Subject: Drawing robot for the spring range

Hello all,

We supply toys to two large retail chains, and need a small table robot for children from three years. The child puts in a picture card, the robot says what is on it and draws the outline on paper with a pen arm. We plan 100,000 a year. The chains reopen the price every year, so this must sit at the lower end of electronic toys and leave room to save later.

Cards and pens are already ordered. There are 100 cards, 54 x 86 x 0.5 mm; their print can still be changed. The felt markers are 10 mm across and 90 long, with a 7.2 mm neck that widens to the barrel between 17.5 and 19 mm above the nib. A child must be able to change the marker without tools and without setting anything.

The drawing should be at least 70 x 70 mm. An outline should close to within 1 mm, and the pen should clear curled paper by 5 mm between strokes. The body may be 125 mm across at most. With the arm taken off by hand, the robot has to stand in a carton 180 mm wide and 140 mm high inside. Total mass should stay under 600 g.

It charges by USB-C, is rated at 5 W and should play for two hours on a charge. It is for indoor use and must pass EN 71 and IEC 62115; the battery must not be reachable without a tool. Any button has to stop the arm, even if the electronics hang. Expect children to pick the robot up by its arm and to push it off the table.

Our factory partner has the usual toy trade around it: board assembly, printing and packing, metal stamping, spring makers, die casting, plastics moulding with its own toolroom, and motor and battery dealers.

Regards,
Purchasing

# The design

**What the brief asks of the arm**

Nib forces are small; handling sets the loads. As the design case, with the upper arms straight out, I take the weight of the 518 g robot, 5.1 N, forced up or down at the pen while a child holds the body. Each arm then brings 2.55 N x 163 mm = 416 N mm to its shoulder. Closing an outline to 1 mm is the other hard point: one degree of gear play moves an elbow 86.5 mm from its shoulder by 1.5 mm.

I size the field at 80 x 80 mm, to leave a border round 70.

**Choosing the linkage, the lift and the drive**

| Choice | Taken | Alternatives and why they lose |
|---|---|---|
| Arm | Five-bar linkage, both motors in the body | Two links with a motor at the elbow: 35 g and a cable out where children grab. XY carriage: rails over a 70 mm field must stand outside a 125 mm body |
| Pen lift | Tilt the whole linkage about a rear hinge | Lifter at the pen: a 35 g motor there adds 0.34 N x 193.5 mm = 66 N mm. Straight lift: needs guides and a cam stroke as long as the pen's |
| Drive | Geared stepper, 4,096 half steps a turn: 0.13 mm at the elbow | Hobby servo: a dead band of half a degree is 0.75 mm there |

**Reaching the field**

The shoulders stand 50 mm apart, the upper arms are 86.5 mm long and the forearms 152 mm. With the field's middle 151 mm before the body's axis, its corners need each shoulder from 42.2° back to 37.4° forward. The travel is 43.3° and 38°. On the centre line the forearms meet at 61 to 93°, well away from lining up.

The two forearms run at different heights, one over and one under the upper arms, and meet in stacked rings round the pen.

**Keeping play out of the line**

An extension spring between tails on the two arm roots pulls both arms forward with 12 to 23 N mm over the field. Friction of nib and joints is estimated at 7 to 10 N mm, so the gears stay on one flank.

At each elbow a 2.1 N spring holds the forearm on a 7.5 mm screw flange: 2.1 x 3.75 = 7.9 N mm, against about 4 from the nib's drag.

The roots turn in plain bores in the cradle and its cover, some 12.5 mm apart. These take the 416 N mm as a pair of 33 N forces, which would otherwise bend the motor's shaft.

**Lifting and pressing the pen**

The cradle carries both shoulder motors and rocks on two 3 mm pins, each centred by an O-ring. An eccentric of 7 mm throw turns 76° and raises the front by 7 x (1 − cos 76°) = 5.3 mm. The nib is 193.5 mm from the hinge and the follower 76.2, so it rises 13.5 mm; a 40° turn gives a quick 10 mm hop.

On paper the cam drops away and weight alone presses the nib. The tilting parts make about 90 N mm (estimate). A 1.2 N spring at 44.5 mm takes off 53, which leaves about 0.19 N at the nib. The spring slackens as the cradle rises, so with friction I allow 60 N mm for lifting.

| Axis | Needs | Motor gives |
|---|---|---|
| Shoulder, moving back | 23 spring + 10 friction = 33 N mm | 34 N mm |
| Lift cam | 60 N mm / 76.2 mm x 7 mm = 5.5 N mm | 34 N mm |

**Taking the arm off**

With its upper arms straight out the robot is 218 mm wide. I split each arm 71 mm from the body's axis, which leaves 162 mm. The root ends in keyed cheeks, a tongue and two barbed prongs, the arm in a collar that snaps over them. An off-centre key, mirrored left and right, lets the arm go on one way only.

**Holding the marker**

The marker's shoulder rests on a cone in the pen tube, so nib height needs no setting. A twist-on cap presses it down with a 2.2 N spring.

**Shells, card and sound**

The seam lies at 57 mm, inside the height of the side windows, so neither shell needs slides for them. Only the speaker grille and the charging port do. Walls are 2.2 mm, and 3 mm at floor and crown.

The card stands in a black chute before eight reflective sensors. Seven code fields give 128 codes for 100 cards; the eighth is free for a check bit.

**Pieces at 100,000 a year**

At this volume steel moulds suit every plastic piece. They ask for draft (0.6° on ribs and bosses), even walls and few slides.

| Pieces | Material | Process |
|---|---|---|
| Shells, frame, tray, cradle and cover, buttons, chute, strap, pin caps | ABS | Injection moulded |
| Arm roots, collars, upper arms, forearms, pen tube | ABS | Injection moulded |
| Cam, elbow plugs | Acetal | Injection moulded |
| Pen cap | Polypropylene, whose thread strips off the core | Injection moulded |
| Four kinds of spring | Spring steel | Coiled |
| Cards | Laminated card | Die-cut |
| Four boards | FR4 | Etched, machine placed |

Bought in: three equal steppers, a 3.0 Ah 18650 cell with protection and thermistor, a 28 mm speaker, switches, connectors, pins, O-rings, feet and screws.

**Leads, power and stopping**

No lead leaves the body. The shoulder motors' wires rise 2 mm from the hinge line, where tilting hardly moves them. The lift motor's lead passes a 17 x 7 mm opening at the front. A tray keeps the head's leads off the cradle.

Any key clears a latch that cuts the motors' 5 V supply, whatever the controller does. The cell lies under a strap that separates it from the motors, and the controller rests them above 45 °C.

**Assembly and service**

1. Motors, roots and bias spring go into the cradle; the lift motor, the balance spring and then the cradle go into the frame.
2. Cover, tray and main board follow, and the drive is plugged up while open.
3. The head, with buttons, reader and speaker, is plugged in and screwed on from below.
4. The base, with cell and charging board, closes it with four screws. These are also the way to the cell.
5. The arm is joined on the robot, draws a test figure, and is pulled off whole for packing.

**Check against the brief**

- Field 70 x 70: met, 80 x 80, with 0.6° to spare at the forward end.
- Reading and naming a card: the 128 codes cover all 100 cards; sensors and speech are to be tested.
- Outline within 1 mm: to be tested. The springs take up gear play, but the journals keep about 0.2 mm each. How these add up at the nib in the field's corners is still to be worked out.
- Lift 5 mm: met with the full 76° turn. At the field's near edge, 151 mm from the hinge, the nib then rises 10.5 mm, and play in shoulders and elbows can take 4. The quick 40° hop misses it there: 7.9 mm less 4. At the field's middle the hop's 10 mm less 5 leaves nothing to spare, so over the near half the controller gives the cam its full turn.
- Body 125 mm: met, 110. Carton 180 x 140: met, 162 wide and 124.7 high.
- Mass 600 g: met, 518 g.
- Two hours: met at a constant 5 W, since 3.7 V x 3.0 Ah = 11.1 Wh lasts 2.2 h. A 2.4 Ah cell costs somewhat less, but its 8.9 Wh would last only 1.8 h. The expected 1.05 A draws 3.9 W and gives 2.9 h; to be tested.
- Marker change without tools or setting: met. USB-C charging: met.
- Battery behind screws: met. Stop by any button: provided in hardware, to be tested.
- Falls off the table: missed, since the motors could strike the cell; the last weak spot below says what has to change.
- EN 71, IEC 62115 and lifting by the arm: to be tested. Before that, the stress from the 416 N mm in roots and collars has to be calculated. The elbow plugs are small parts, so the age limit can't go below three.
- Cost: not costed, so neither the low price nor the room to save later is shown; both need quotes for moulds and bought parts. 23 plastic pieces with a mould each are the main outlay.

Weak spots, of which only the homing order is settled:

- The shoulder motors have almost no torque in reserve when moving back. A softer bias spring helps only a little, since its least 12 N mm must stay above the 10 of friction. The motors need a stronger winding or a higher gear ratio, not yet chosen.
- A child's push on the arm drives back through the gears, which samples must survive. First the teeth's limit has to be had from the motor's maker and compared with such a push; if it is too low, the roots need a slipping clutch, which the model lacks.
- The arms must home one after the other, or the forearms meet the shell.
- Only about 0.4 mm separates the cell's strap from the motors at the lowest tilt. This can't stay, since in a fall the motors could strike the cell and set it alight: before release the lower shell and its screw tubes must grow taller, by more than drop tests show deck and cradle to give. The carton leaves 15 mm for it, and the pen tube and its cap have to follow. The model doesn't have these changes yet.

design.py (build123d, millimetres) builds the pieces and their assembly, and ends with product, the parts list, where each made piece names the folder of its shop programs. Its other words: bodies: what moves as one, the first standing still; joins: how the copies of a body hold; joints: a tree, each at 0 in the pose drawn; stops: copies that meet at the end of a range; loops: pins that close a linkage; followers: pushed along until they touch; springs: their two ends; cables: drawn only; order: each copy with the way it comes from, and how far; show: about six seconds of the product at work; comes_out: pulls right out; yearly: how many are made in a year; spec: the ratings, loads, sizes and flows of such a product; lead: screwed in along its way; drives: what moves each axis; tools: tool points with their payload. Part 1 of 3:

FILE: design.py
"""Card-reading drawing robot: a five-bar pen arm on a tilting cradle, in a two-part shell.

The face looks toward -y; the robot's left is +x. Shells, frame and cradle are built about the
body's axis on the table, links about their pivots.
"""
import functools
import math
from bisect import bisect

from build123d import *


DRAFT = 0.6  # degrees, on ribs, bosses and bores
SLOPE = math.tan(math.radians(DRAFT))
RUN = 0.2  # play of a moulded journal, on the diameter
LEAD_IN = 0.3
ON_BASE = (Align.CENTER, Align.CENTER, Align.MIN)
ON_TOP = (Align.CENTER, Align.CENTER, Align.MAX)

# Shell
BODY_R, WALL, SEAM_Z, BASE_Z = 55, 2.2, 57, 1.3
THICKER, WAIST = 0.8, (24, 40, 80, 92)  # floor and crown are thicker; the wall tapers between these heights
BELLY = [(27, BASE_Z), (36, 2.7), (42, 5.3), (46.2, 8.5), (49.6, 13), (52.3, 20), (53.9, 30), (54.6, 42), (BODY_R, SEAM_Z)]  # radius, height
CHEEK = [(BODY_R, SEAM_Z), (54.7, 70), (54.3, 80), (53.3, 90), (50.5, 100), (45.6, 108), (41.2, 112), (36, 115)]
DOME_R, DOME_TOP, DOME_Y, CROWN_R = 95, 123.4, -7.3, 8
# The brow, every 20 degrees from the face to the back: height of its crease, radius of its ridge, bulge between them
BROW = [(97.5, 41.5, 1.8), (99.7, 41, 1.6), (104.3, 39.5, 1.2), (109.2, 37, 0.7), (112, 34.5, 0.3),
        (112, 33.5, 0.3), (109.8, 36.5, 0.4), (106.3, 41, 0.7), (103.8, 42.5, 0.8), (102.8, 43, 0.8)]
CREASE_BLEND, RIDGE_BLEND = 0.8, 1.6
LIP_H, LIP_T, LIP_PLAY = 2, 1, 0.15
WINDOW_FRONT, WINDOW_BACK, WINDOW_LOW, WINDOW_HIGH, WINDOW_CORNER = -25, 38.3, 47.3, 66, 2
LINER_IN, LINER_OUT, LINER_T, LINER_PLAY = 47.6, 53.4, 2, 0.15
FOOT_D, FOOT_H, FOOT_CIRCLE = 8, 2.2, 25
VENT_ROWS, VENT_SIZE, VENT_PITCH, VENTS = (-12.5, 18.5), (1.6, 6), 4, 5  # air for the motors comes in through the floor and leaves by the windows
BASE_SCREWS = [(33, -17), (-33, -17), (21, 35), (-21, 35)]
BASE_JOINT_Z = 31  # where the lower shell's tubes meet the frame, above the driver's way to the lift motor's screws
HEAD_SCREWS = [(27, -39.3), (-27, -39.3), (24, 41), (-24, 41)]
TRAY_Z, HEAD_JOINT_Z, TRAY_R, TRAY_BACK = 71, 73, 51.5, 42.6  # the tray is clamped between the frame's posts and the upper shell
TUBE_OD, TUBE_ID, SEAT_T = 8.4, 6, 2  # hollow screw posts
BIG_PILOT, BIG_CLEAR, BIG_BOSS = 2.4, 3.2, 6  # for 2.9 tapping screws
PILOT, CLEAR, BOSS = 1.8, 2.5, 4.8  # for 2.2 tapping screws

# Buttons and card
BIG_BUTTON_D, BIG_BUTTON_RIM, BIG_BUTTON_TOP = 26.2, 123.4, 124.7
SMALL_BUTTON_D, SMALL_BUTTON_X, SMALL_BUTTON_TOP = 8.8, 22, 122.5
GUIDE_Z, GUIDE_T, BUTTON_PLAY, BUTTON_WALL, BUTTON_FLANGE, BUTTON_KEY = 116, 1.4, 0.3, 1.4, 1.2, 1.6
BUTTON_FREE = 0.4  # between flange and shell, so that no key rests pressed
BUTTON_STOP, BUTTON_LEG_R = 0.9, 17  # the big button's legs land on the key board after this stroke, beside its screws
BUTTON_LOW = GUIDE_Z - BUTTON_FREE - BUTTON_FLANGE
CARD_W, CARD_H, CARD_T, CARD_CORNER, CARD_Y, CARD_TOP = 54, 86, 0.5, 4, 18.5, 185.6
CARD_Z = CARD_TOP - CARD_H
SLOT_L, SLOT_W = 61, 3.4
CHUTE_TOP, CHUTE_WALL, CHUTE_GAP, CHUTE_PLAY = 111, 1.5, 1.3, 0.4
CHUTE_SCREWS = [(20, 26), (-20, 26)]
CODE_BITS, CODE_PITCH, CODE_Z, CODE_WINDOW = 8, 6.2, 103.4, 4.4

# Linkage
ARM_Z, ARM_W, ARM_T, ARM_EDGE = 50.5, 11, 5, 1.2
ARM_CORE_W, ARM_CORE_DEEP, ARM_RIB = 3.6, 1.6, 1.2  # grooved from below, lightly, to stay stiff in twist
SHOULDER_X, SHOULDER_Y = 25, 9.5
ELBOW_X, ELBOW_Y, ELBOW_D, ELBOW_GAP = 98, -37, 15.8, 0.1
PEN_Y = -153.5
FOREARM = math.hypot(ELBOW_X, ELBOW_Y - PEN_Y)
FOREARM_ANGLE = math.degrees(math.atan2(ELBOW_Y - PEN_Y, ELBOW_X))
BEND_X, BEND_R, BEND_ANGLE = 85, 16, 62  # the upper arm's first curve
SHOULDER_FORWARD, SHOULDER_BACK = 38, 43.3  # for a drawing field of 80 x 80; only one root at a time goes right back
COLLAR_X, COLLAR_L, COLLAR_STEP, COLLAR_D, COLLAR_NECK = 71.3, 13, 7.7, 19, 16
SOCKET_D, NECK_BORE, COLLAR_KEY = 16.6, 13.8, 1
WEB_AT, WEB_T, HEAD_T = 6, 1.4, 1.8  # inside the collar
TONGUE_T, TONGUE_H, PRONG_OUT, PRONG_T, PRONG_H, BARB = 2, 9, 3.8, 1, 3.6, 0.35
CHEEK_GAP = 10.6  # between the root's cheeks, which the collar's lugs keep from turning
SIDE_KEY_Z = 3.4  # the front cheek is cut down to this height for a key in the collar, so that the arm fits one way only
PLUG_LEAD = 0.7  # chamfers on cheeks, lugs, tongue, prongs and keyhole
STEP_L, STEP_H = 15.3, 1.2  # the root is thicker toward its hub
HUB_D, LOW_JOURNAL, TOP_JOURNAL, JOURNAL_TOP = 13, 9, 8, 63.5
PLUG_D = 10
PLUG_T, PLUG_H, PLUG_TIGHT, PLUG_BEAD, PLUG_BEAD_AT = 1, 2, 0.08, 0.15, 1.3
ELBOW_JOURNAL, ELBOW_FLOOR, ELBOW_SCREW_L, ELBOW_SCREW_FLANGE = 6, 1.9, 5, 7.5
ELBOW_WELL_D, ELBOW_WELL_DEEP, ELBOW_SLEEVE_D, ELBOW_SLEEVE_L = 11, 3.4, 8.2, 3.1  # the forearm's sleeve and a spring lie round the journal
RING_D, RING_LOW, RING_SEAM, RING_TOP = 21, 41.4, 52.4, 58.7
PEN_TUBE_D, PEN_TUBE_END, PEN_FLANGE_T = 13.5, 17, 1.2
PEN_JOURNAL, SLEEVE_D, SLEEVE_TOP, SLEEVE_TIGHT, SLEEVE_BEAD, DOG_W, DOG_H = 16.8, 15, 66, 0.06, 0.14, 2.4, 1.6
THREAD_LOW, THREAD_TOP, THREAD_PITCH, THREAD_R, THREAD_BEAD = 59.6, 65, 3, 7.78, 1.4  # the cap's round thread
CAP_D, CAP_TOP_D, CAP_TOP, CAP_WALL = 18.7, 14.5, 101, 1.7
CAP_Z = RING_TOP - 1.3  # the cap's rim stops on the floor of a recess in the upper ring
MARKER_D, MARKER_L, MARKER_NECK = 10, 90, 7.2
MARKER_SHOULDER = (17.5, 19)  # the heights above the nib between which the neck widens to the barrel

# Cradle and pen lift
DRUM_R, DRUM_WINDOW_Y, ROOF_Z, DRUM_RIM_Z = 46.5, -13.3, 58, 64
FLOOR_Z, PLATE_T = 45, 2
DRUM_FRONT, DRUM_BACK, SKIRT_T = -33.5, 35, 1.6
COVER_SCREWS = [(x, y) for x in (14, -14) for y in (-24, 27)]
MOTOR_FACE_Z, MOTOR_TURN, HOME_STOP_Z = 43.5, 45, 52  # the bosses for the motors' outer ears are the home stops
TILT_DOWN, TILT_UP = 0.7, 4.4  # degrees at which the cradle meets the deck's pads and the tray's
HINGE_Y, HINGE_Z, PIN_D, PIN_L, LUG_X, LUG_T, SADDLE_T = 40, 48.5, 3, 8, 13.4, 4.4, 3.8
PIN_PLAY, CORD, CORD_SQUEEZE, CORD_GROOVE = 0.3, 1, 0.2, 1.4  # an O-ring centres each pin in its saddle without play
SADDLE_X, PIN_TIGHT = LUG_X - 0.1 - SADDLE_T / 2, 0.045
PIN_CAP_REACH, PIN_CAP_IN, PIN_CAP_H = 5.6, 0.8, 4.2  # a screw before and behind each pin, set in from the lug
DECK_Z, FLANGE_R = 40.5, 52.3
LIFT_FACE_Y, LIFT_BOSS_L = -29, 7
CAM_R, CAM_THROW, CAM_W, CAM_FREE = 7.5, 7, 5.5, 1.2  # CAM_FREE lies before its face, for the shaft's tolerance
CAM_RISE, CAM_DROP = 76, 7  # degrees from touching the paper to its top, and on below the paper
FOLLOWER_Y, FOLLOWER_R = -36.2, 1.7
LIFT_Z = FLOOR_Z - FOLLOWER_R - CAM_R - CAM_THROW * math.cos(math.radians(CAM_RISE))
SPRING_Y, SPRING_Z = -4.5, 33  # the balance spring's seat
TAIL_R, TAIL_ANGLE, TAIL_D, TAIL_T, HOOK_POST_D, BIAS_Z = 15, 80, 4.4, 2.4, 2.6, 55.3  # each root's lever for the bias spring
TAIL = (TAIL_R * math.cos(math.radians(TAIL_ANGLE)), -TAIL_R * math.sin(math.radians(TAIL_ANGLE)))

# Coil springs: outer diameter, wire, active coils, free length, fitted length
BALANCE_SPRING = (6.5, 0.4, 10, 22, FLOOR_Z - SPRING_Z)  # 1.2 N
BIAS_SPRING = (4.7, 0.3, 34, 10.5, 2 * (SHOULDER_X + TAIL[0]) - TAIL_D)  # lengths between its eyes; 1.3 N as drawn
BIAS_TENSION = 0.15  # N of that are wound in
ELBOW_SPRING = (9.8, 0.6, 2, 6, ELBOW_WELL_DEEP + ELBOW_GAP)  # 2.1 N
PEN_SPRING = (7, 0.5, 7, 16, CAP_TOP - CAP_WALL - MARKER_L)  # 2.2 N

# Geared stepper 28BYJ-48
CAN_D, CAN_H, SHAFT_OFFSET, EAR_PITCH, EAR_W, EAR_T, EAR_HOLE = 28, 19, 8, 35, 7, 0.8, 4.2
PILOT_D, PILOT_H, SHAFT_D, SHAFT_L, FLATS, FLATS_L, HOOD_W, HOOD_OUT = 9, 1.5, 5, 10, 3, 6, 14.6, 17
SHAFT_GRIP, SHAFT_TIGHT, FLATS_TIGHT = 3, 0.04, 0.02  # its seat in cam and roots
CRUSH_D, CRUSH_TIGHT, CRUSH_X = 0.8, 0.2, 1.2  # four crush ribs still grip flats that are 0.1 under size
SHAFT_FREE = 0.8  # in a root, over the shaft's shoulder and its end, which may stand 0.7 high

# Electrics
CELL_D, CELL_L, CELL_Y, CELL_Z = 18.4, 67, 3.5, 13.2
STRAP_L, STRAP_T, STRAP_X, STRAP_REACH, STRAP_EAR_W, STRAP_EAR_T = 60, 1.2, 21, 14, 6, 1.8  # one wide strap walls the cell off from the motors
PAD_SIZE, PAD_SQUEEZE = (30, 10, 1.5), 0.5  # foam that lifts the cell into its strap
PAD_Z = CELL_Z - CELL_D / 2 + PAD_SQUEEZE - PAD_SIZE[2]
SPEAKER_D, SPEAKER_H, SPEAKER_RIM, SPEAKER_GASKET, SPEAKER_SHEET = 28, 5, 2, 0.6, 0.5
SPEAKER_TRAY, SPEAKER_FLOOR, SPEAKER_CUP, SPEAKER_Y, SPEAKER_Z = 2.6, 22, 13.5, 49, 77
GRILLE_HOLE, GRILLE_PITCH, GRILLE_RINGS = 1.7, 2.8, 4
USB_W, USB_H, USB_L, PORT_Y, PORT_W, PORT_H = 8.94, 3.16, 6.8, 48.3, 19, 8  # USB-C receptacle
BOARD_T = 1.6  # each board's size is its length, width and corner radius
POWER_Z, POWER_Y, POWER_SIZE = 13.8, 34, (28, 25.5, 4)
POWER_HOLES = [(10, -8.5), (-10, -8.5)]
PORT_Z, USB_Y = POWER_Z + BOARD_T + USB_H / 2, PORT_Y - 0.35
LAMP_X, LAMP_Z, LAMP_D = 7.3, POWER_Z + BOARD_T + 0.4, 1.5  # the hole before the charge lamp's lens
MAIN_Z, MAIN_SIZE = 77.5, (72, 62, 4)
MAIN_HOLES = [(x, y) for x in (32, -32) for y in (27, -27)]
KEYS_Z, KEYS_SIZE = 106.4, (56, 32, 2)
KEYS_HOLES = [(x, y) for x in (17, -17) for y in (12.3, -12.3)]
READER_Y, READER_Z, READER_SIZE = 13.2, 99, (56, 17, 1)
READER_HOLES = [(23, -4.5), (-23, -4.5)]
SWITCH_W, SWITCH_H, SWITCH_BODY_H, SWITCH_STEM, SWITCH_TRAVEL = 6, 5, 3.5, 3.5, 0.25
SWITCH_TOP = KEYS_Z + BOARD_T + SWITCH_H
BUTTON_XS = (0, SMALL_BUTTON_X, -SMALL_BUTTON_X)
# JST sockets: pitch, length beyond the end pins, width, height, height with the plug
JST = {"PH": (2, 3.9, 4.5, 6, 8), "XH": (2.5, 4.9, 5.75, 7, 9.8)}
# Sockets on each board: series, ways, x, y, turn
MAIN_SOCKETS = {"left motor": ("XH", 5, 8.5, 26.5, 0), "right motor": ("XH", 5, -8.5, 26.5, 0), "lift motor": ("XH", 5, 0, -26, 180),
                "power": ("PH", 4, -22.5, 26.5, 0), "speaker": ("PH", 2, 22.5, 26.5, 0),
                "keys": ("PH", 3, 17, -26, 0), "reader": ("PH", 10, -31, 0, 90)}
POWER_SOCKETS = {"cell": ("PH", 3, -10.4, 1.5, 90), "out": ("PH", 4, 10.4, 1.5, 270)}
KEYS_SOCKET = ("PH", 3, 0, -11.5, 0)  # on the underside
READER_SOCKET = ("PH", 10, 0, -4.7, 0)  # on the back
REAR_LEADS_Y, POWER_LEAD_Y, LIFT_LEAD_Y = 38.2, 43.8, -46.2  # where the leads rise past the cradle


# ---------------------------------------------------------------- features that many pieces share

def pillar(places, root, tip, d, mode=Mode.ADD):
    """Round bosses or cored holes from height root to height tip, d across at the tip, with draft."""
    way = 1 if tip > root else -1
    high = abs(tip - root)
    add([Solid.make_cone(d / 2 + SLOPE * high, d / 2, high, Plane((x, y, root), x_dir=(1, 0, 0), z_dir=(0, 0, way))) for x, y in places], mode=mode)


def bore(places, z0, z1, d):
    """Straight pin holes between two heights."""
    add([Solid.make_cylinder(d / 2, abs(z1 - z0), Plane((x, y, min(z0, z1)))) for x, y in places], mode=Mode.SUBTRACT)


def lead_in(places, mouth, way, d):
    """Chamfers the mouths of holes that run from that height upward (1) or downward (-1)."""
    add([Solid.make_cone(d / 2 + LEAD_IN, d / 2 - LEAD_IN, 2 * LEAD_IN, Plane((x, y, mouth), x_dir=(1, 0, 0), z_dir=(0, 0, way))) for x, y in places], mode=Mode.SUBTRACT)


def pilot(places, mouth, floor, d):
    """Cored holes for tapping screws, d across at the mouth and narrowing with the draft."""
    pillar(places, mouth, floor, d - 2 * SLOPE * abs(floor - mouth), Mode.SUBTRACT)
    lead_in(places, mouth, 1 if floor > mouth else -1, d)


def rib(places, root, tip, size, mode=Mode.ADD, draft=DRAFT):
    """Ribs or pockets from height root to height tip, of that size at the tip, with draft."""
    high, way = abs(tip - root), 1 if tip > root else -1
    grow = 2 * high * math.tan(math.radians(draft))
    roots = [Face.make_rect(size[0] + grow, size[1] + grow, Plane((x, y, root), x_dir=(1, 0, 0), z_dir=(0, 0, way))) for x, y in places]
    add([Solid.extrude_taper(face, (0, 0, tip - root), draft) for face in roots], mode=mode)


def coil(outer, wire, coils, free, fitted):
    """A coil spring as a tube of its fitted length."""
    with BuildPart() as spring:
        Cylinder(outer / 2, fitted, align=ON_BASE)
        Cylinder(outer / 2 - wire, fitted, align=ON_BASE, mode=Mode.SUBTRACT)
    return spring.part


def both_sides(x, y):
    return [(x, y), (-x, y)]


def turned(outline, axis=Axis.Z):
    """A body of revolution from the corners (x, z) of its section."""
    return Solid.revolve(Face(Wire.make_polygon([(x, 0, z) for x, z in outline])), 360, axis)


def inset(points, waist, more):
    """The points of a rising outline (radius, height), moved into the body: by waist in the middle, and by more toward both ends."""
    moved = []
    for k, (r, z) in enumerate(points):
        t = waist + more * min(1, max(0, (WAIST[1] - z) / (WAIST[1] - WAIST[0]), (z - WAIST[2]) / (WAIST[3] - WAIST[2])))
        a, b = points[max(k - 1, 0)], points[min(k + 1, len(points) - 1)]
        back, ahead = math.dist(a, (r, z)) or 1, math.dist(b, (r, z)) or 1
        dr, dz = ((p - u) / back**2 + (v - p) / ahead**2 for u, p, v in zip(a, (r, z), b))
        moved.append((r - t * dz / math.hypot(dr, dz), z + t * dr / math.hypot(dr, dz)))
    return moved


# ---------------------------------------------------------------- skin

@functools.cache
def belly(t=0.0, more=0.0):
    """The body below the seam, t under its skin, and more at the floor."""
    inner, floor = inset(BELLY, t, more), BASE_Z + t + more
    line = [(BELLY[0][0], 0, floor), *((r, 0, z) for r, z in inner[1:-1]), (BODY_R - t, 0, SEAM_Z)]
    side = Edge.make_spline(line, tangents=[(1, 0, 0), (0.02, 0, 1)])
    corners = [line[-1], (0, 0, SEAM_Z), (0, 0, floor), line[0]]
    return Solid.revolve(Face(Wire([side, *(Edge.make_line(a, b) for a, b in zip(corners, corners[1:]))])), 360, Axis.Z).rotate(Axis.Z, 90)


def dome_z(x, y, t=0.0):
    return DOME_TOP - DOME_R + math.sqrt((DOME_R - t) ** 2 - x * x - (y - DOME_Y) ** 2)


def meridian(azimuth, crease_z, ridge_r, bulge, t, more):
    """Points from the seam over cheek, crease, brow, ridge and dome to the crown, t under the skin."""
    across, along = math.sin(math.radians(azimuth)), -math.cos(math.radians(azimuth))
    on_dome = lambda r: Vector(r, dome_z(r * across, r * along))
    cheek = Edge.make_spline([(r, z, 0) for r, z in CHEEK])
    reach = bisect([p.Y for p in cheek.positions([k / 200 for k in range(201)])], crease_z) / 200
    crease, ridge = cheek @ reach, on_dome(ridge_r)
    brow = Edge.make_three_point_arc(crease, (crease + ridge) / 2 + (ridge - crease).normalized().cross(Vector(0, 0, bulge)), ridge)
    first, last = CREASE_BLEND / brow.length, 1 - RIDGE_BLEND / brow.length
    below = cheek.positions([(reach - CREASE_BLEND / cheek.length) * k / 6 for k in range(7)])
    between = brow.positions([first + (last - first) * k / 4 for k in range(5)])
    above = on_dome(ridge_r - RIDGE_BLEND)
    line = [*below, (below[-1] + crease * 2 + between[0]) / 4, *between, (between[-1] + ridge * 2 + above) / 4, above]
    points = [(r * across, r * along, z) for r, z in [(BODY_R - t, SEAM_Z), *inset([(p.X, p.Y) for p in line], t, more)[1:]]]
    (x1, y1, _), (x2, y2) = points.pop(), (CROWN_R * across, DOME_Y + CROWN_R * along)
    plan = [(x1 + (x2 - x1) * k / 4, y1 + (y2 - y1) * k / 4) for k in range(5)]
    return points + [(x, y, dome_z(x, y, t + more)) for x, y in plan]


@functools.cache
def head(t=0.0, more=0.0):
    """The body above the seam, t under its skin, and more at the crown: cheek, crease, brow, ridge and dome, each a loft through rings."""
    rows = [(20 * k, *row) for k, row in enumerate(BROW)]
    rows = rows[::-1] + [(-azimuth, *row) for azimuth, *row in rows[1:-1]]
    rings = [Wire([Edge.make_spline(list(ring), periodic=True, parameters=list(range(len(ring) + 1)))])
             for ring in zip(*(meridian(*row, t, more) for row in rows))]
    bands = [Shell.make_loft(rings[a:b + 1]).face() for a, b in ((0, 6), (6, 8), (8, 12), (12, 14), (14, 18))]
    return Solid(Shell([Face(rings[0]), *bands, Face(rings[-1])]))


def window(grow=0.0, low=WINDOW_LOW, high=WINDOW_HIGH, widest=SEAM_Z, corner=WINDOW_CORNER):
    """Both side windows, as bars along x: widest at one height, with draft above and below it."""
    levels = [(z, grow - SLOPE * abs(z - widest)) for z in sorted({low - grow, widest, high + grow})]
    corners = [(0, WINDOW_BACK + more, z) for z, more in levels] + [(0, WINDOW_FRONT - more, z) for z, more in levels[::-1]]
    face = Face(Wire.make_polygon(corners))
    if corner:
        face = face.fillet_2d(corner, [v for v in face.vertices() if abs(v.Z - widest) > 1])
    return [Solid.extrude(face.translate((22 * s, 0, 0)), (45 * s, 0, 0)) for s in (1, -1)]


def liner_rebate():
    """The room for the liners behind the windows' edges."""
    grow, r = LINER_T + LINER_PLAY, LINER_OUT + LINER_PLAY
    drum = turned([(0, WINDOW_LOW - 3), (r, WINDOW_LOW - 3), (r + 0.14, SEAM_Z), (r - 0.1, WINDOW_HIGH + 3), (0, WINDOW_HIGH + 3)]).rotate(Axis.Z, 90)
    return [bar & drum for bar in window(grow + 0.1, WINDOW_LOW + 0.2, corner=0)]


# ---------------------------------------------------------------- shells

def grille_holes():
    """Rings of holes through the rear wall before the speaker."""
    spots = [Pos()] + [spot for ring in range(1, GRILLE_RINGS + 1) for spot in PolarLocations(GRILLE_PITCH * ring, 6 * ring, 90).local_locations]
    wall = Location((0, SPEAKER_Y + 0.3, SPEAKER_Z), (-90, 0, 0))
    return [Solid.make_cylinder(GRILLE_HOLE / 2, BODY_R + 2 - SPEAKER_Y).moved(wall * spot) for spot in spots]


def card_slot(grow=0.0):
    """The funnel that leads the card from the dome down into the chute."""
    sizes = [(CHUTE_TOP - 0.1, CARD_W + 2, CHUTE_GAP + 0.3), (CHUTE_TOP + 3, SLOT_L - 0.4, SLOT_W - 0.4), (DOME_TOP, SLOT_L, SLOT_W)]
    mouths = [Wire.make_rect(long + grow, wide + grow, Plane((0, CARD_Y, z))) for z, long, wide in sizes]
    return Solid.make_loft([w.fillet_2d(0.7, w.vertices()) for w in mouths], ruled=True)


BUTTON_SEATS = [([(0, DOME_Y)], BIG_BUTTON_D), (both_sides(SMALL_BUTTON_X, DOME_Y), SMALL_BUTTON_D)]
KEYS_SCREWS = [(x, DOME_Y + y) for x, y in KEYS_HOLES]
SPEAKER_BACK = SPEAKER_Y - SPEAKER_GASKET - SPEAKER_SHEET
SPEAKER_MOUTH = SPEAKER_Z - 6  # where the rails that hold the speaker's rim begin


def make_upper_shell():
    up = DOME_TOP + 1
    with BuildPart() as inside:  # all that hangs from the roof
        pillar(HEAD_SCREWS, up, HEAD_JOINT_Z, BIG_BOSS - 0.2)
        pillar(KEYS_SCREWS, up, KEYS_Z + BOARD_T, BOSS)
        pillar(CHUTE_SCREWS, up, CARD_Z, BOSS)
        for places, d in BUTTON_SEATS:
            pillar(places, up, GUIDE_Z, d + BUTTON_PLAY + 2 * GUIDE_T)
            keys = [(x, y + s * (d / 2 + GUIDE_T / 2 + 0.38)) for x, y in places for s in (1, -1)]
            rib(keys, GUIDE_Z + 1, GUIDE_Z - 2.2, (BUTTON_KEY - 0.2, 0.9))
        rib([(0, CARD_Y)], up, CHUTE_TOP, (SLOT_L + 2.6, SLOT_W + 2.4))
        rib(both_sides(SPEAKER_D / 2 + 1.1, SPEAKER_Y + 1.2), up, SPEAKER_MOUTH, (1.3, 8.4))
        rib(both_sides(SPEAKER_D / 2 - 0.3, SPEAKER_BACK - 1), up, SPEAKER_MOUTH, (3.4, 1.6))
        rib(both_sides(SPEAKER_D / 2 - 1.2, SPEAKER_Y + 3.1), up, SPEAKER_MOUTH, (1.2, 6))
        rib([(0, SPEAKER_Y + 1)], up, SPEAKER_Z + SPEAKER_D / 2, (1.3, 6))
        for x, y in HEAD_SCREWS:  # webs from the bosses to the wall
            with BuildSketch(Plane.XY.offset(HEAD_JOINT_Z + 1)):
                with Locations((x * 1.1, y * 1.1)):
                    Rectangle(7, 1.2, rotation=math.degrees(math.atan2(y, x)))
            extrude(amount=35, taper=-DRAFT)
    with BuildPart() as shell:
        add(head())
        add(head(WALL, THICKER) - inside.part, mode=Mode.SUBTRACT)
        pillar([(0, 0)], SEAM_Z, SEAM_Z + LIP_H + 0.2, 2 * (BODY_R - WALL + LIP_T + LIP_PLAY), Mode.SUBTRACT)
        add(window() + liner_rebate(), mode=Mode.SUBTRACT)
        add(card_slot(), mode=Mode.SUBTRACT)
        for places, d in BUTTON_SEATS:
            pillar(places, GUIDE_Z, up, d + BUTTON_PLAY - 0.05, Mode.SUBTRACT)
        pilot(HEAD_SCREWS, HEAD_JOINT_Z, HEAD_JOINT_Z + 21, BIG_PILOT)
        pilot(KEYS_SCREWS, KEYS_Z + BOARD_T, KEYS_Z + 10.5, PILOT)
        pilot(CHUTE_SCREWS, CARD_Z, CARD_Z + 11, PILOT)
        add(grille_holes(), mode=Mode.SUBTRACT)
    return shell.part


FEET = [(FOOT_CIRCLE * math.cos(math.radians(a)), FOOT_CIRCLE * math.sin(math.radians(a))) for a in (30, 150, 240, 300)]  # two well forward, under the arm's weight
STRAP_SCREWS = [(x, CELL_Y + y) for x in (STRAP_X, -STRAP_X) for y in (STRAP_REACH, -STRAP_REACH)]
POWER_SCREWS = [(x, POWER_Y + y) for x, y in POWER_HOLES]
PORT_PANEL_T = 1.2


def port_recess():
    """Room for the charging plug, with holes for the socket and its lamp."""
    with BuildPart() as recess:
        with BuildSketch(Plane.XZ.offset(-PORT_Y - 8)):
            with Locations((0, PORT_Z)):
                RectangleRounded(PORT_W + 0.3, PORT_H + 0.3, 1.2)
        extrude(amount=8, taper=1)
        with BuildSketch(Plane.XZ.offset(-PORT_Y)):
            with Locations((0, PORT_Z)):
                SlotOverall(USB_W + 0.4, USB_H + 0.4)
            with Locations((LAMP_X, LAMP_Z)):
                Circle(LAMP_D / 2)
        extrude(amount=PORT_PANEL_T + 0.2)
    return recess.part


def make_lower_shell():
    with BuildPart() as inside:  # all that stands on the floor
        pillar(BASE_SCREWS, 0, BASE_JOINT_Z, TUBE_OD)
        pillar(STRAP_SCREWS, 0, CELL_Z, BOSS)
        pillar(POWER_SCREWS, 0, POWER_Z, BOSS)
        rib(both_sides(STRAP_X, CELL_Y), 0, CELL_Z - 1, (1.3, 2 * STRAP_REACH))
        rib([(0, CELL_Y - CELL_D / 2 - 1.1)], 0, CELL_Z - 0.2, (2 * STRAP_X, 1.2))  # between the cell and the lift motor
        rib([(x, CELL_Y + y) for x in (CELL_L / 2 + 1.3, -CELL_L / 2 - 1.3) for y in (5, -5)], 0, CELL_Z + 3, (1.3, 4))
        rib(both_sides(6, PORT_Y - 4), 0, POWER_Z, (1.3, 8))
        rib([(0, PORT_Y - PORT_PANEL_T + 4.1)], 0, PORT_Z + PORT_H / 2 + 1.4, (PORT_W + 2.8, 8))
    with BuildPart() as shell:
        add(belly())
        add(belly(WALL, THICKER) - inside.part, mode=Mode.SUBTRACT)
        r = BODY_R - WALL
        lip = turned([(r, SEAM_Z), (r + LIP_T, SEAM_Z), (r + LIP_T - 0.03, SEAM_Z + LIP_H), (r + 0.03, SEAM_Z + LIP_H)]).rotate(Axis.Z, 90)
        add((lip - window(LINER_T + 1, widest=SEAM_Z + LIP_H, corner=0)).solids())
        add(window(widest=SEAM_Z + LIP_H, corner=WINDOW_CORNER) + liner_rebate(), mode=Mode.SUBTRACT)
        pillar(BASE_SCREWS, 0, BASE_JOINT_Z - SEAT_T, TUBE_ID, Mode.SUBTRACT)
        bore(BASE_SCREWS, 0, BASE_JOINT_Z, BIG_CLEAR)
        pilot(STRAP_SCREWS, CELL_Z, BASE_Z + WALL + 0.5, PILOT)
        pilot(POWER_SCREWS, POWER_Z, BASE_Z + WALL + 1, PILOT)
        pillar(FEET, 0, FOOT_H, FOOT_D + 0.4, Mode.SUBTRACT)
        with BuildSketch(Plane.YZ):  # saddles and trough for the cell
            with Locations((CELL_Y, CELL_Z)):
                Circle(CELL_D / 2 + 0.35)
        extrude(amount=CELL_L / 2 + 0.4, both=True, mode=Mode.SUBTRACT)
        rib([(0, CELL_Y)], CELL_Z, PAD_Z, (PAD_SIZE[0] + 1, PAD_SIZE[1] + 1), Mode.SUBTRACT)
        rib([((k - (VENTS - 1) / 2) * VENT_PITCH, y) for y in VENT_ROWS for k in range(VENTS)], BASE_Z + WALL + THICKER + 0.5, 0, VENT_SIZE, Mode.SUBTRACT)
        with BuildSketch(Plane.XY.offset(POWER_Z)):  # room for the power board's corners
            with Locations((0, POWER_Y)):
                RectangleRounded(POWER_SIZE[0] + 0.4, POWER_SIZE[1] + 0.4, POWER_SIZE[2] + 0.2)
        extrude(amount=5, taper=-DRAFT, mode=Mode.SUBTRACT)
        add(port_recess(), mode=Mode.SUBTRACT)
        rib([(0, BODY_R)], SEAM_Z, SEAM_Z - 0.25, (5, 2 * (WALL - LIP_T - LIP_PLAY)), Mode.SUBTRACT)
    return shell.part


# ---------------------------------------------------------------- frame, cradle and lift

MOTORS = [Location((s * SHOULDER_X, SHOULDER_Y, MOTOR_FACE_Z), (0, 0, 180 + s * MOTOR_TURN)) for s in (1, -1)]
LIFT_MOTOR = Location((0, LIFT_FACE_Y, LIFT_Z), (90, 0, 0))
EARS = [Pos(s * EAR_PITCH / 2, -SHAFT_OFFSET) for s in (1, -1)]
EAR_SCREWS = [((motor * ear).position.X, (motor * ear).position.Y) for motor in MOTORS for ear in EARS]
SHOULDERS = both_sides(SHOULDER_X, SHOULDER_Y)
LIFT_EAR_Z = LIFT_Z - SHAFT_OFFSET
LIFT_WALL_HALF = EAR_PITCH / 2 + EAR_W / 2 + 0.6
LIFT_WALL_FRONT = LIFT_FACE_Y - PLATE_T - 0.2
CAM_ROOM = SHAFT_L - PLATE_T + CAM_FREE  # before the lift motor's wall
CAP_SCREWS = [place for s in (1, -1) for place in both_sides(SADDLE_X - PIN_CAP_IN, HINGE_Y + s * PIN_CAP_REACH)]
DECK_TOP = DECK_Z + PLATE_T


def tilted_z(y, z, degrees):
    """The height of a point of the cradle when that is tilted up by so many degrees."""
    return HINGE_Z + (z - HINGE_Z) * math.cos(math.radians(degrees)) + (HINGE_Y - y) * math.sin(math.radians(degrees))


def plug_slot():
    """The way through the deck for the lift motor's plug (JST XH, 14.9 x 5.75)."""
    with BuildPart() as slot:
        rib([(0, LIFT_LEAD_Y)], WINDOW_LOW, DECK_Z, (17, 7))
    return slot.part


def ring_groove():
    """The seat of a hinge pin's O-ring, about x."""
    return Solid.make_cylinder(PIN_D / 2 + CORD - CORD_SQUEEZE, CORD_GROOVE, Plane.YZ.offset(-CORD_GROOVE / 2))


def make_frame():
    """The chassis between the shells. Its sills and jambs line the windows."""
    sill = WINDOW_LOW - LINER_T
    with BuildPart() as liners:
        add(turned([(LINER_IN, sill), (LINER_OUT, sill), (LINER_OUT - 0.25, WINDOW_HIGH + 1.6), (LINER_IN + 0.25, WINDOW_HIGH + 1.6)]))
        add(Compound(window(LINER_T, widest=sill, corner=0)), mode=Mode.INTERSECT)
        add(window(high=WINDOW_HIGH + 5, widest=WINDOW_HIGH + 5), mode=Mode.SUBTRACT)
    with BuildPart() as frame:
        add(turned([(0, DECK_Z), (LINER_IN + 1.7, DECK_Z), (LINER_IN + 1.8, sill), (FLANGE_R, sill), (FLANGE_R - 0.03, WINDOW_LOW),
                    (LINER_IN + 0.05, WINDOW_LOW), (LINER_IN - 0.05, DECK_TOP), (0, DECK_TOP)]).rotate(Axis.Z, 90))
        add(liners.part)
        with BuildSketch(Plane.XY.offset(DECK_Z)):  # openings for the motors, the cam and the leads
            for motor in MOTORS:
                with Locations(Pos(0, 0, -MOTOR_FACE_Z) * motor * Pos(0, -SHAFT_OFFSET)):
                    Circle(CAN_D / 2 + 1.5)
                    SlotOverall(EAR_PITCH + EAR_W + 1.6, EAR_W + 1.6)
                    RectangleRounded(HOOD_W + 1.8, HOOD_OUT + 0.9, 1.5, align=(Align.CENTER, Align.MAX))
            with Locations((0, 16.5)):
                Rectangle(28, 29)
            with Locations((0, REAR_LEADS_Y - 3.5)):
                RectangleRounded(14, 12, 2)
            with Locations((0, POWER_LEAD_Y - 1)):  # holds the power lead's wires in a row
                SlotOverall(8, 1.4, rotation=90)
            with Locations((0, LIFT_FACE_Y - PLATE_T)):  # this one's front edge keeps the cam on its shaft
                Rectangle(2 * LIFT_WALL_HALF, CAM_ROOM, align=(Align.CENTER, Align.MAX))
        extrude(amount=PLATE_T, mode=Mode.SUBTRACT)
        add(plug_slot(), mode=Mode.SUBTRACT)
        rib(both_sides(26, DRUM_FRONT + 4), DECK_TOP, tilted_z(DRUM_FRONT + 2, FLOOR_Z, -TILT_DOWN), (2, 4))  # pads on which the cradle lands
        # posts up to the tray, bosses down to the lower shell
        pillar(HEAD_SCREWS, sill, TRAY_Z, TUBE_OD)
        pillar(HEAD_SCREWS, sill, DECK_Z, TUBE_OD + 0.3)
        pillar(HEAD_SCREWS, DECK_Z, TRAY_Z - SEAT_T, TUBE_ID, Mode.SUBTRACT)
        bore(HEAD_SCREWS, DECK_Z, TRAY_Z, BIG_CLEAR)
        pillar(BASE_SCREWS, DECK_Z, BASE_JOINT_Z, BIG_BOSS)
        pilot(BASE_SCREWS, BASE_JOINT_Z, DECK_TOP, BIG_PILOT)
        # saddles for the hinge pins
        rib(both_sides(SADDLE_X, HINGE_Y), DECK_TOP, HINGE_Z, (SADDLE_T - 0.2, 2 * PIN_CAP_REACH - 1))
        pillar(CAP_SCREWS, DECK_TOP, HINGE_Z, BOSS)
        pilot(CAP_SCREWS, HINGE_Z, DECK_TOP, PILOT)
        pin_end = LUG_X + LUG_T - PIN_L - 0.2
        rib(both_sides(pin_end - 0.4, HINGE_Y), DECK_TOP, HINGE_Z, (1.4, PIN_D + 2.4))
        for s in (1, -1):
            with BuildSketch(Plane.YZ.offset(s * pin_end)):
                with Locations((HINGE_Y, HINGE_Z)):
                    Circle((PIN_D + PIN_PLAY) / 2)
            extrude(amount=s * (LUG_X - pin_end), mode=Mode.SUBTRACT)
            add(ring_groove().translate((s * SADDLE_X, HINGE_Y, HINGE_Z)), mode=Mode.SUBTRACT)
        # wall for the lift motor, with its screw bosses and the cam's stop
        low = LIFT_EAR_Z - EAR_W / 2
        with BuildSketch(Plane.YZ):
            Polygon((LIFT_FACE_Y - 0.15, DECK_TOP), (LIFT_FACE_Y - PLATE_T, DECK_TOP), (LIFT_WALL_FRONT, LIFT_EAR_Z),
                    (LIFT_WALL_FRONT + 0.05, low), (LIFT_FACE_Y - 0.4, low), align=None)
        extrude(amount=LIFT_WALL_HALF, both=True)
        rib(both_sides(EAR_PITCH / 2, LIFT_FACE_Y - 0.54), DECK_Z, low, (BIG_BOSS - 0.4, 1))
        for s in (1, -1):  # gussets
            for z, long, thick in ((DECK_Z, 14, 1.7), (low, 3, 1.2)):
                with BuildSketch(Plane.XY.offset(z)):
                    with Locations((s * (LIFT_WALL_HALF + 0.55), LIFT_FACE_Y - PLATE_T + SLOPE * (DECK_Z - z))):
                        Rectangle(thick, long, align=(Align.CENTER, Align.MIN))
            loft()
        with BuildSketch(Plane.XZ.offset(1 - LIFT_FACE_Y)):
            with Locations(*both_sides(EAR_PITCH / 2, LIFT_EAR_Z)):
                Circle(BIG_BOSS / 2)
        extrude(amount=LIFT_BOSS_L - 1)
        rib([(CAM_R + 0.95, LIFT_FACE_Y - 4.8)], LIFT_EAR_Z, DECK_TOP, (1.8, 7.2))
        with BuildSketch(Plane.XZ.offset(-LIFT_FACE_Y)):
            with Locations(*both_sides(EAR_PITCH / 2, LIFT_EAR_Z)):
                Circle(BIG_PILOT / 2)
            with Locations((0, LIFT_Z - 10)):
                SlotCenterToCenter(20, PILOT_D + 0.3, rotation=90)
        extrude(amount=LIFT_BOSS_L, mode=Mode.SUBTRACT)
        # cup for the balance spring, and a post that keeps the speaker in its rails
        pillar([(0, SPRING_Y)], DECK_Z, SPRING_Z - 1.5, BALANCE_SPRING[0] + 3.2)
        pillar([(0, SPRING_Y)], DECK_TOP, SPRING_Z, BALANCE_SPRING[0] + 0.5, Mode.SUBTRACT)
        rib([(0, SPEAKER_Y - 0.2)], WINDOW_LOW, SPEAKER_Z - SPEAKER_D / 2, (9, 1.8))
    return frame.part


def make_tray():
    """Carries the main board, keeps the leads off the cradle and is the cradle's upper stop."""
    with BuildPart() as tray:
        with BuildPart(mode=Mode.PRIVATE) as inner:
            pillar([(0, 0)], TRAY_Z, TRAY_Z - 3, 2 * TRAY_R - 10)
        pillar(HEAD_SCREWS, TRAY_Z, TRAY_Z - 2.5, TUBE_OD + 3)  # half collars that find the frame's posts
        pillar(HEAD_SCREWS, TRAY_Z - 2.5, TRAY_Z, TUBE_OD + RUN, Mode.SUBTRACT)
        lead_in(HEAD_SCREWS, TRAY_Z - 2.5, 1, TUBE_OD + RUN)
        add(inner.part, mode=Mode.INTERSECT)
        with BuildSketch(Plane.XY.offset(TRAY_Z)):
            Circle(TRAY_R)
            with Locations((0, TRAY_BACK)):  # the speaker passes here
                Rectangle(SPEAKER_D + 7, 20, align=(Align.CENTER, Align.MIN), mode=Mode.SUBTRACT)
            for y, long in ((REAR_LEADS_Y, 30), (LIFT_LEAD_Y, 9)):  # guides into which the wires are laid from the rim
                with Locations((0, y)):
                    SlotOverall(long, 3.6, mode=Mode.SUBTRACT)
                with Locations((0, y + math.copysign(5, y))):
                    Rectangle(1.6, 10, mode=Mode.SUBTRACT)
            with Locations(*HEAD_SCREWS):
                Circle(BIG_CLEAR / 2, mode=Mode.SUBTRACT)
        extrude(amount=HEAD_JOINT_Z - TRAY_Z)
        rib(both_sides(19, DRUM_FRONT + 1.5), TRAY_Z, tilted_z(DRUM_FRONT + 0.1, DRUM_RIM_Z, TILT_UP), (2, 6))  # the cover's rim meets these
        pillar(MAIN_HOLES, HEAD_JOINT_Z, MAIN_Z, BOSS)
        pilot(MAIN_HOLES, MAIN_Z, TRAY_Z + 1, PILOT)
    return tray.part


def drum_plan(t=0.0):
    """The outline of cradle and cover, t inside their edge."""
    with BuildSketch() as plan:
        Circle(DRUM_R - t)
        with Locations((0, DRUM_FRONT + t)):
            Rectangle(2 * BODY_R, DRUM_BACK - DRUM_FRONT - 2 * t, align=(Align.CENTER, Align.MIN), mode=Mode.INTERSECT)
    return plan.sketch


FLOOR_TOP = FLOOR_Z + PLATE_T
ARM_LOW, HUB_TOP = ARM_Z - ARM_T / 2, ARM_Z + ARM_T / 2 + STEP_H
LUG_TOP = 2 * HINGE_Z - FLOOR_Z
CORNER_BACK = DRUM_WINDOW_Y - 1.3  # the floor carries the round lower corner of each window from here

def make_cradle():
    """The tilting floor that carries both shoulder motors. Only its rim shows."""
    with BuildPart() as cradle:
        for s in (1, -1):
            with BuildSketch(Plane.YZ.offset(s * 40)):
                with Locations((CORNER_BACK, FLOOR_TOP)):
                    Rectangle(DRUM_WINDOW_Y - CORNER_BACK + WINDOW_CORNER - 0.6, WINDOW_CORNER, align=(Align.MIN, Align.MIN))
                with Locations((DRUM_WINDOW_Y - 0.1 + WINDOW_CORNER, FLOOR_TOP + WINDOW_CORNER)):
                    Circle(WINDOW_CORNER, mode=Mode.SUBTRACT)
            extrude(amount=s * 10)
        add(turned([(DRUM_R - SKIRT_T, FLOOR_Z), (DRUM_R - 0.1, FLOOR_Z), (DRUM_R - 0.1, ROOF_Z), (DRUM_R - SKIRT_T, ROOF_Z)]), mode=Mode.INTERSECT)
        extrude(Pos(0, 0, FLOOR_Z) * drum_plan(), PLATE_T, taper=DRAFT)
        rib([(0, HINGE_Y)], FLOOR_TOP, FLOOR_Z, (2 * LUG_X - 0.1, 2 * PIN_CAP_REACH + BOSS + 1.8), Mode.SUBTRACT)  # room for the pin caps
        rib([(0, DRUM_FRONT - 1)], FLOOR_Z, FLOOR_TOP, (2 * CAM_THROW + 8, 8))  # tongue with the cam's follower
        with BuildSketch(Plane.YZ):
            with Locations((FOLLOWER_Y, FLOOR_Z)):
                Circle(FOLLOWER_R)
        extrude(amount=CAM_THROW + 2, both=True)
        for places, top, d in ((EAR_SCREWS, HOME_STOP_Z, BIG_BOSS), (SHOULDERS, ARM_LOW - 0.1, HUB_D)):
            pillar(places, FLOOR_Z, top, d)
            pillar(places, FLOOR_Z, MOTOR_FACE_Z, d)
        pilot(EAR_SCREWS, MOTOR_FACE_Z, HOME_STOP_Z, BIG_PILOT)
        bore(SHOULDERS, MOTOR_FACE_Z, ARM_LOW, LOW_JOURNAL + RUN)
        lead_in(SHOULDERS, MOTOR_FACE_Z, 1, LOW_JOURNAL + RUN)
        lead_in(SHOULDERS, ARM_LOW - 0.1, -1, LOW_JOURNAL + RUN)
        pillar(COVER_SCREWS, FLOOR_TOP, ROOF_Z, BOSS)
        pilot(COVER_SCREWS, ROOF_Z, FLOOR_TOP, PILOT)
        rib([(0, DRUM_FRONT + SKIRT_T + 0.8)], FLOOR_TOP, FLOOR_TOP + 2, (40, 1.2))  # these two locate the cover
        rib(both_sides(LUG_X + 9.5, DRUM_BACK - SKIRT_T - 0.8), FLOOR_TOP, LUG_TOP, (13, 1.2))
        rib([(0, -12)], FLOOR_TOP, FLOOR_TOP + 5, (1.2, 39))
        pillar([(0, SPRING_Y)], FLOOR_Z, FLOOR_Z - 3, 3.6)
        rib(both_sides(LUG_X + LUG_T / 2, 23), FLOOR_TOP, LUG_TOP, (2.4, 22))  # each lug runs on as a beam
        rib(both_sides(LUG_X + LUG_T / 2, HINGE_Y - 4), FLOOR_Z, LUG_TOP, (LUG_T - 0.2, 7.8))  # lugs for the hinge pins
        for s in (1, -1):
            for d, mode in ((LUG_TOP - FLOOR_Z, Mode.ADD), (PIN_D - PIN_TIGHT, Mode.SUBTRACT)):
                with BuildSketch(Plane.YZ.offset(s * LUG_X)):
                    with Locations((HINGE_Y, HINGE_Z)):
                        Circle(d / 2)
                extrude(amount=s * LUG_T, mode=mode)
    return cradle.part


def make_cradle_cover():
    """The grey drum behind the windows; its bushes carry the arm roots' upper journals."""
    with BuildPart() as cover:
        outside, inside = (Pos(0, 0, ROOF_Z) * drum_plan(t) for t in (0, SKIRT_T))
        extrude(outside, DRUM_RIM_Z - ROOF_Z, taper=DRAFT)
        extrude(outside, ROOF_Z - FLOOR_TOP, dir=(0, 0, -1), taper=DRAFT)
        extrude(inside, ROOF_Z - FLOOR_TOP, dir=(0, 0, -1), taper=-DRAFT, mode=Mode.SUBTRACT)
        extrude(Pos(0, 0, DRUM_RIM_Z - ROOF_Z) * inside, DRUM_RIM_Z - ROOF_Z - PLATE_T, dir=(0, 0, -1), taper=DRAFT, mode=Mode.SUBTRACT)
        for s in (1, -1):  # windows for the roots
            with BuildSketch(Plane.YZ.offset(s * 31)) as mouth:
                Polygon((DRUM_WINDOW_Y - 0.1, FLOOR_Z), (DRUM_BACK - SKIRT_T + 0.2, FLOOR_Z), (DRUM_BACK - SKIRT_T + 0.05, ROOF_Z), (DRUM_WINDOW_Y, ROOF_Z), align=None)
                fillet(mouth.vertices().group_by(Axis.Y)[-1].sort_by(Axis.X)[0], WINDOW_CORNER)
            extrude(amount=s * 20, mode=Mode.SUBTRACT)
        rib(both_sides(DRUM_R - 3, DRUM_WINDOW_Y), FLOOR_TOP, FLOOR_TOP + WINDOW_CORNER + 0.1, (6, 2 * (DRUM_WINDOW_Y - CORNER_BACK) + 0.2), Mode.SUBTRACT)
        rib([(0, DRUM_BACK)], FLOOR_TOP, LUG_TOP + 1.4, (2 * (LUG_X + LUG_T) + 0.6, 6), Mode.SUBTRACT)  # over the hinge
        pillar(SHOULDERS, ROOF_Z, HUB_TOP + 0.4, TOP_JOURNAL + 3.6)
        pillar(SHOULDERS, ROOF_Z, DRUM_RIM_Z, TOP_JOURNAL + 3)
        pillar(SHOULDERS, HUB_TOP, DRUM_RIM_Z, TOP_JOURNAL + RUN - 0.1, Mode.SUBTRACT)
        lead_in(SHOULDERS, HUB_TOP + 0.4, 1, TOP_JOURNAL + RUN)
        bore(COVER_SCREWS, ROOF_Z, DRUM_RIM_Z, CLEAR)
    return cover.part


def make_pin_cap():
    """Bridges a hinge saddle. Origin on the pin's axis, +x toward the lug."""
    ears = [(-PIN_CAP_IN, s * PIN_CAP_REACH) for s in (1, -1)]
    with BuildPart() as cap:
        rib([(0, 0)], 0, PIN_CAP_H, (SADDLE_T - 0.3, 2 * PIN_CAP_REACH - BOSS + 0.2))
        rib([(0, 0)], 0, PLATE_T, (SADDLE_T - 0.4, 2 * PIN_CAP_REACH))
        pillar(ears, 0, PLATE_T, BOSS + 0.3)
        with BuildSketch(Plane.YZ):
            Circle((PIN_D + PIN_PLAY) / 2)
        extrude(amount=SADDLE_T, both=True, mode=Mode.SUBTRACT)
        add(ring_groove(), mode=Mode.SUBTRACT)
        bore(ears, 0, PLATE_T, CLEAR)
    return cap.part


def shaft_socket(mouth, end):
    """A bore for the stepper's shaft and its two flats: a drafted lead, then a straight seat with crush ribs on the flats."""
    with BuildSketch(Plane.XY.offset(end - SHAFT_GRIP), mode=Mode.PRIVATE) as flats:
        Circle((SHAFT_D - SHAFT_TIGHT) / 2)
        Rectangle(SHAFT_D + 1, FLATS - FLATS_TIGHT, mode=Mode.INTERSECT)
    extrude(flats.sketch, SHAFT_GRIP, mode=Mode.SUBTRACT)
    extrude(flats.sketch, end - SHAFT_GRIP - mouth, dir=(0, 0, -1), taper=-2 * DRAFT, mode=Mode.SUBTRACT)
    for x, y in (place for s in (1, -1) for place in both_sides(CRUSH_X, s * (FLATS - CRUSH_TIGHT + CRUSH_D) / 2)):
        add(turned([(0, mouth), (CRUSH_D / 4, mouth), (CRUSH_D / 2 - SLOPE * (end - mouth - 1), mouth + 1), (CRUSH_D / 2, end), (0, end)]).rotate(Axis.Z, math.copysign(90, y)).translate((x, y, 0)))


def make_cam():
    """Eccentric on the lift motor's shaft, in that motor's coordinates, with its high side toward -y."""
    back, hub = SHAFT_L - CAM_W, SHAFT_L - FLATS_L
    with BuildPart() as cam:
        pillar([(0, -CAM_THROW)], back, SHAFT_L, 2 * (CAM_R - SLOPE * CAM_W / 2))
        pillar([(0, -CAM_THROW)], SHAFT_L, back + 2, 2 * CAM_R - 3.8, Mode.SUBTRACT)
        pillar([(0, 0)], back, SHAFT_L, SHAFT_D + 3.2)
        pillar([(0, 0)], back, hub, SHAFT_D + 2.6)
        shaft_socket(hub, SHAFT_L)
    return cam.part


def make_balance_spring():
    """Takes half of the arm's weight off the pen."""
    return coil(*BALANCE_SPRING)


def make_bias_spring():
    """Hooked between the roots' tails, it pulls both arms forward with 12 to 23 N mm over the drawing field, so that the motors' gears keep to one flank."""
    return coil(*BIAS_SPRING)


def make_cell_strap():
    """Origin on the cell's axis."""
    with BuildPart() as strap:
        with BuildSketch(Plane.YZ):
            Circle(CELL_D / 2 + STRAP_T)
        extrude(amount=STRAP_L / 2, both=True)
        with BuildSketch(Plane.XZ):  # draft on both ends
            Trapezoid(STRAP_L, CELL_D, 90 - 2 * DRAFT, align=(Align.CENTER, Align.MIN))
        extrude(amount=CELL_D, both=True, mode=Mode.INTERSECT)
        with BuildSketch():
            with Locations(*both_sides(STRAP_X, 0)):
                SlotCenterToCenter(2 * STRAP_REACH, STRAP_EAR_W, rotation=90)
        extrude(amount=STRAP_EAR_T)
        with BuildSketch(Plane.YZ):
            Circle(CELL_D / 2)
        extrude(amount=STRAP_L, both=True, mode=Mode.SUBTRACT)
        bore([(x, y - CELL_Y) for x, y in STRAP_SCREWS], 0, STRAP_EAR_T, CLEAR)
    return strap.part


# ---------------------------------------------------------------- buttons and card reader

def button(d, crown):
    """A hollow key with a notched flange under the shell; crown is its face. Origin under its axis."""
    low, flange = BUTTON_LOW, BUTTON_LOW + BUTTON_FLANGE
    with BuildPart() as key:
        pillar([(0, 0)], flange, DOME_TOP + 3, d - 0.05)
        add(crown, mode=Mode.INTERSECT)
        fillet(key.faces().sort_by(Axis.Z)[-1].outer_wire().edges(), 0.7)
        pillar([(0, 0)], low, flange, d + 2 * GUIDE_T)
        with BuildPart(mode=Mode.SUBTRACT):
            pillar([(0, 0)], low, DOME_TOP + 3, d - 2 * BUTTON_WALL)
            add(crown.translate((0, 0, -BUTTON_WALL - 0.2)), mode=Mode.INTERSECT)
            rib([(0, 0)], DOME_TOP + 3, low, (d, 1), Mode.SUBTRACT)
            rib([(0, 0)], DOME_TOP + 3, low, (1, d), Mode.SUBTRACT)
        rib([(0, s * (d / 2 + 1.12)) for s in (1, -1)], low, flange, (BUTTON_KEY + 0.1, 2), Mode.SUBTRACT)
    return key.part


def ball(r, top, lean=0.0):
    """A ball whose surface passes through the axis at height top, leaning by that many degrees toward +x."""
    return Solid.make_sphere(r).rotate(Axis.Y, 90).translate((0, 0, -r)).rotate(Axis.Y, lean).translate((0, 0, top))


KEY_PAD_Z = SWITCH_TOP + FOOT_H


def make_big_button():
    """It presses its switch through a rubber pad, which gives until the legs land."""
    rise, roof = BIG_BUTTON_TOP - BIG_BUTTON_RIM, BIG_BUTTON_TOP - BUTTON_WALL
    wall = BIG_BUTTON_D / 2 - BUTTON_WALL + 0.3
    with BuildPart() as key:
        add(button(BIG_BUTTON_D, ball((BIG_BUTTON_D**2 / 4 + rise**2) / (2 * rise), BIG_BUTTON_TOP)))
        pillar([(0, 0)], BUTTON_LOW, KEY_PAD_Z, FOOT_D + 0.4, Mode.SUBTRACT)
        pillar([(0, 0)], roof, KEY_PAD_Z, 5.2)
        pillar([(0, 0)], KEY_PAD_Z, roof - 0.2, 2.6, Mode.SUBTRACT)
        with Locations(*[Rot(0, 0, math.degrees(math.atan2(y, x))) for x, y in KEYS_HOLES]):
            rib([((wall + BUTTON_LEG_R) / 2, 0)], BUTTON_LOW, KEYS_Z + BOARD_T + BUTTON_STOP, (BUTTON_LEG_R - wall, 1.6))
    return key.part


def make_small_button():
    with BuildPart() as key:
        add(button(SMALL_BUTTON_D, ball(25, SMALL_BUTTON_TOP, math.degrees(math.asin(SMALL_BUTTON_X / DOME_R)))))
        rib([(0, 0)], BUTTON_LOW, SWITCH_TOP, (SWITCH_STEM, 0.96))  # a cross on the switch's stem
        rib([(0, 0)], BUTTON_LOW, SWITCH_TOP, (0.96, SWITCH_STEM))
    return key.part


CODE_XS = [(k - (CODE_BITS - 1) / 2) * CODE_PITCH for k in range(CODE_BITS)]
CHUTE_Z, READER_BOSS_L = CARD_Z - 1.8, 5.8


def make_card_chute():
    """Holds the card's foot before the sensors, and masks one from the next."""
    boss_z = READER_Z + READER_HOLES[0][1]
    with BuildPart() as chute:
        rib([(0, CARD_Y)], CHUTE_Z, CHUTE_TOP, (CARD_W + CHUTE_PLAY + 2 * CHUTE_WALL, CHUTE_GAP + 2 * CHUTE_WALL))
        rib([(0, CARD_Y)], CHUTE_TOP, CARD_Z, (CARD_W + CHUTE_PLAY, CHUTE_GAP), Mode.SUBTRACT)
        rib([(0, CARD_Y)], CHUTE_TOP, CHUTE_TOP - 1.5, (CARD_W + CHUTE_PLAY, CHUTE_GAP), Mode.SUBTRACT, 18)  # lead-in
        wedges = [place for s in (1, -1) for place in both_sides(CARD_W / 2 - 2, CARD_Y + s * (CHUTE_GAP / 2 + 0.55))]
        rib(wedges, CARD_Z, CHUTE_TOP - 2, (1.2, 0.8), draft=2.5)  # they centre the card's foot
        with BuildSketch(Plane.XY.offset(CHUTE_Z)):
            with Locations(*[(x, y - 2.5) for x, y in CHUTE_SCREWS]):
                SlotCenterToCenter(5, BOSS + 2.2, rotation=90)
            with Locations((0, CARD_Y + 1)):
                Rectangle(CARD_W, 10, align=(Align.CENTER, Align.MAX), mode=Mode.SUBTRACT)
        extrude(amount=CARD_Z - CHUTE_Z)
        bore(CHUTE_SCREWS, CHUTE_Z, CARD_Z, CLEAR)
        rib([(x, READER_Y + BOARD_T + READER_BOSS_L / 2) for x, _ in READER_HOLES], CHUTE_Z, boss_z - BOSS / 2, (BOSS - 0.3, READER_BOSS_L - 0.06))
        with BuildSketch(Plane.XZ.offset(-READER_Y)):  # pilots for the reader board's screws
            with Locations(*[(x, boss_z) for x, _ in READER_HOLES]):
                Circle(PILOT / 2)
        extrude(amount=-BOARD_T - READER_BOSS_L - 1, mode=Mode.SUBTRACT)
        with BuildSketch(Plane.XZ.offset(-CARD_Y)):
            with Locations(*[(x, CODE_Z) for x in CODE_XS]):
                RectangleRounded(CODE_WINDOW, CODE_WINDOW, 0.5)
        extrude(amount=3, mode=Mode.SUBTRACT)
    return chute.part


def make_card():
    with BuildPart() as card:
        with BuildSketch():
            RectangleRounded(CARD_W, CARD_H, CARD_CORNER)
        extrude(amount=CARD_T)
    return card.part


def board(size, holes):
    with BuildPart() as bare:
        with BuildSketch():
            RectangleRounded(*size)
            with Locations(*holes):
                Circle(CLEAR / 2, mode=Mode.SUBTRACT)
        extrude(amount=BOARD_T)
    return bare.part


def make_main_board():
    return board(MAIN_SIZE, MAIN_HOLES)


def make_power_board():
    return board(POWER_SIZE, POWER_HOLES)


def make_key_board():
    return board(KEYS_SIZE, KEYS_HOLES)


def make_reader_board():
    return board(READER_SIZE, READER_HOLES)


# ---------------------------------------------------------------- the arm

MOUTH = COLLAR_X - SHOULDER_X  # the collar's open end, along the root from the shoulder
ELBOW = (ELBOW_X - SHOULDER_X, ELBOW_Y - SHOULDER_Y)
ELBOW_BASE = ARM_T / 2 + ELBOW_GAP + ELBOW_FLOOR  # the journal's end, from the upper arm's middle


def lens(x0, x1, high):
    """A slice across x, from x0 to x1 at the parting, with draft upward and downward."""
    lean = SLOPE * high
    corners = [(x0, 0), (x0 + lean, -high), (x1 - lean, -high), (x1, 0), (x1 - lean, high), (x0 + lean, high)]
    return Solid.extrude(Face(Wire.make_polygon([(x, -high, z) for x, z in corners])), (0, 2 * high, 0))


def plug_head(d, x0, x1, disc_at, gap):
    """A round plug along x: one full disc, and two cheeks that stand gap apart."""
    barrel = Solid.make_cylinder(d / 2, x1 - x0, Plane((x0, 0, 0), x_dir=(0, 1, 0), z_dir=(1, 0, 0)))
    room = (disc_at + HEAD_T, x1 + 1) if disc_at == x0 else (x0 - 1, disc_at)
    with BuildPart() as plug:
        add(barrel & lens(x0, x1, d))
        for s in (1, -1):
            rib([(sum(room) / 2, 0)], s * d, 0, (room[1] - room[0], gap), Mode.SUBTRACT)
    return plug.part
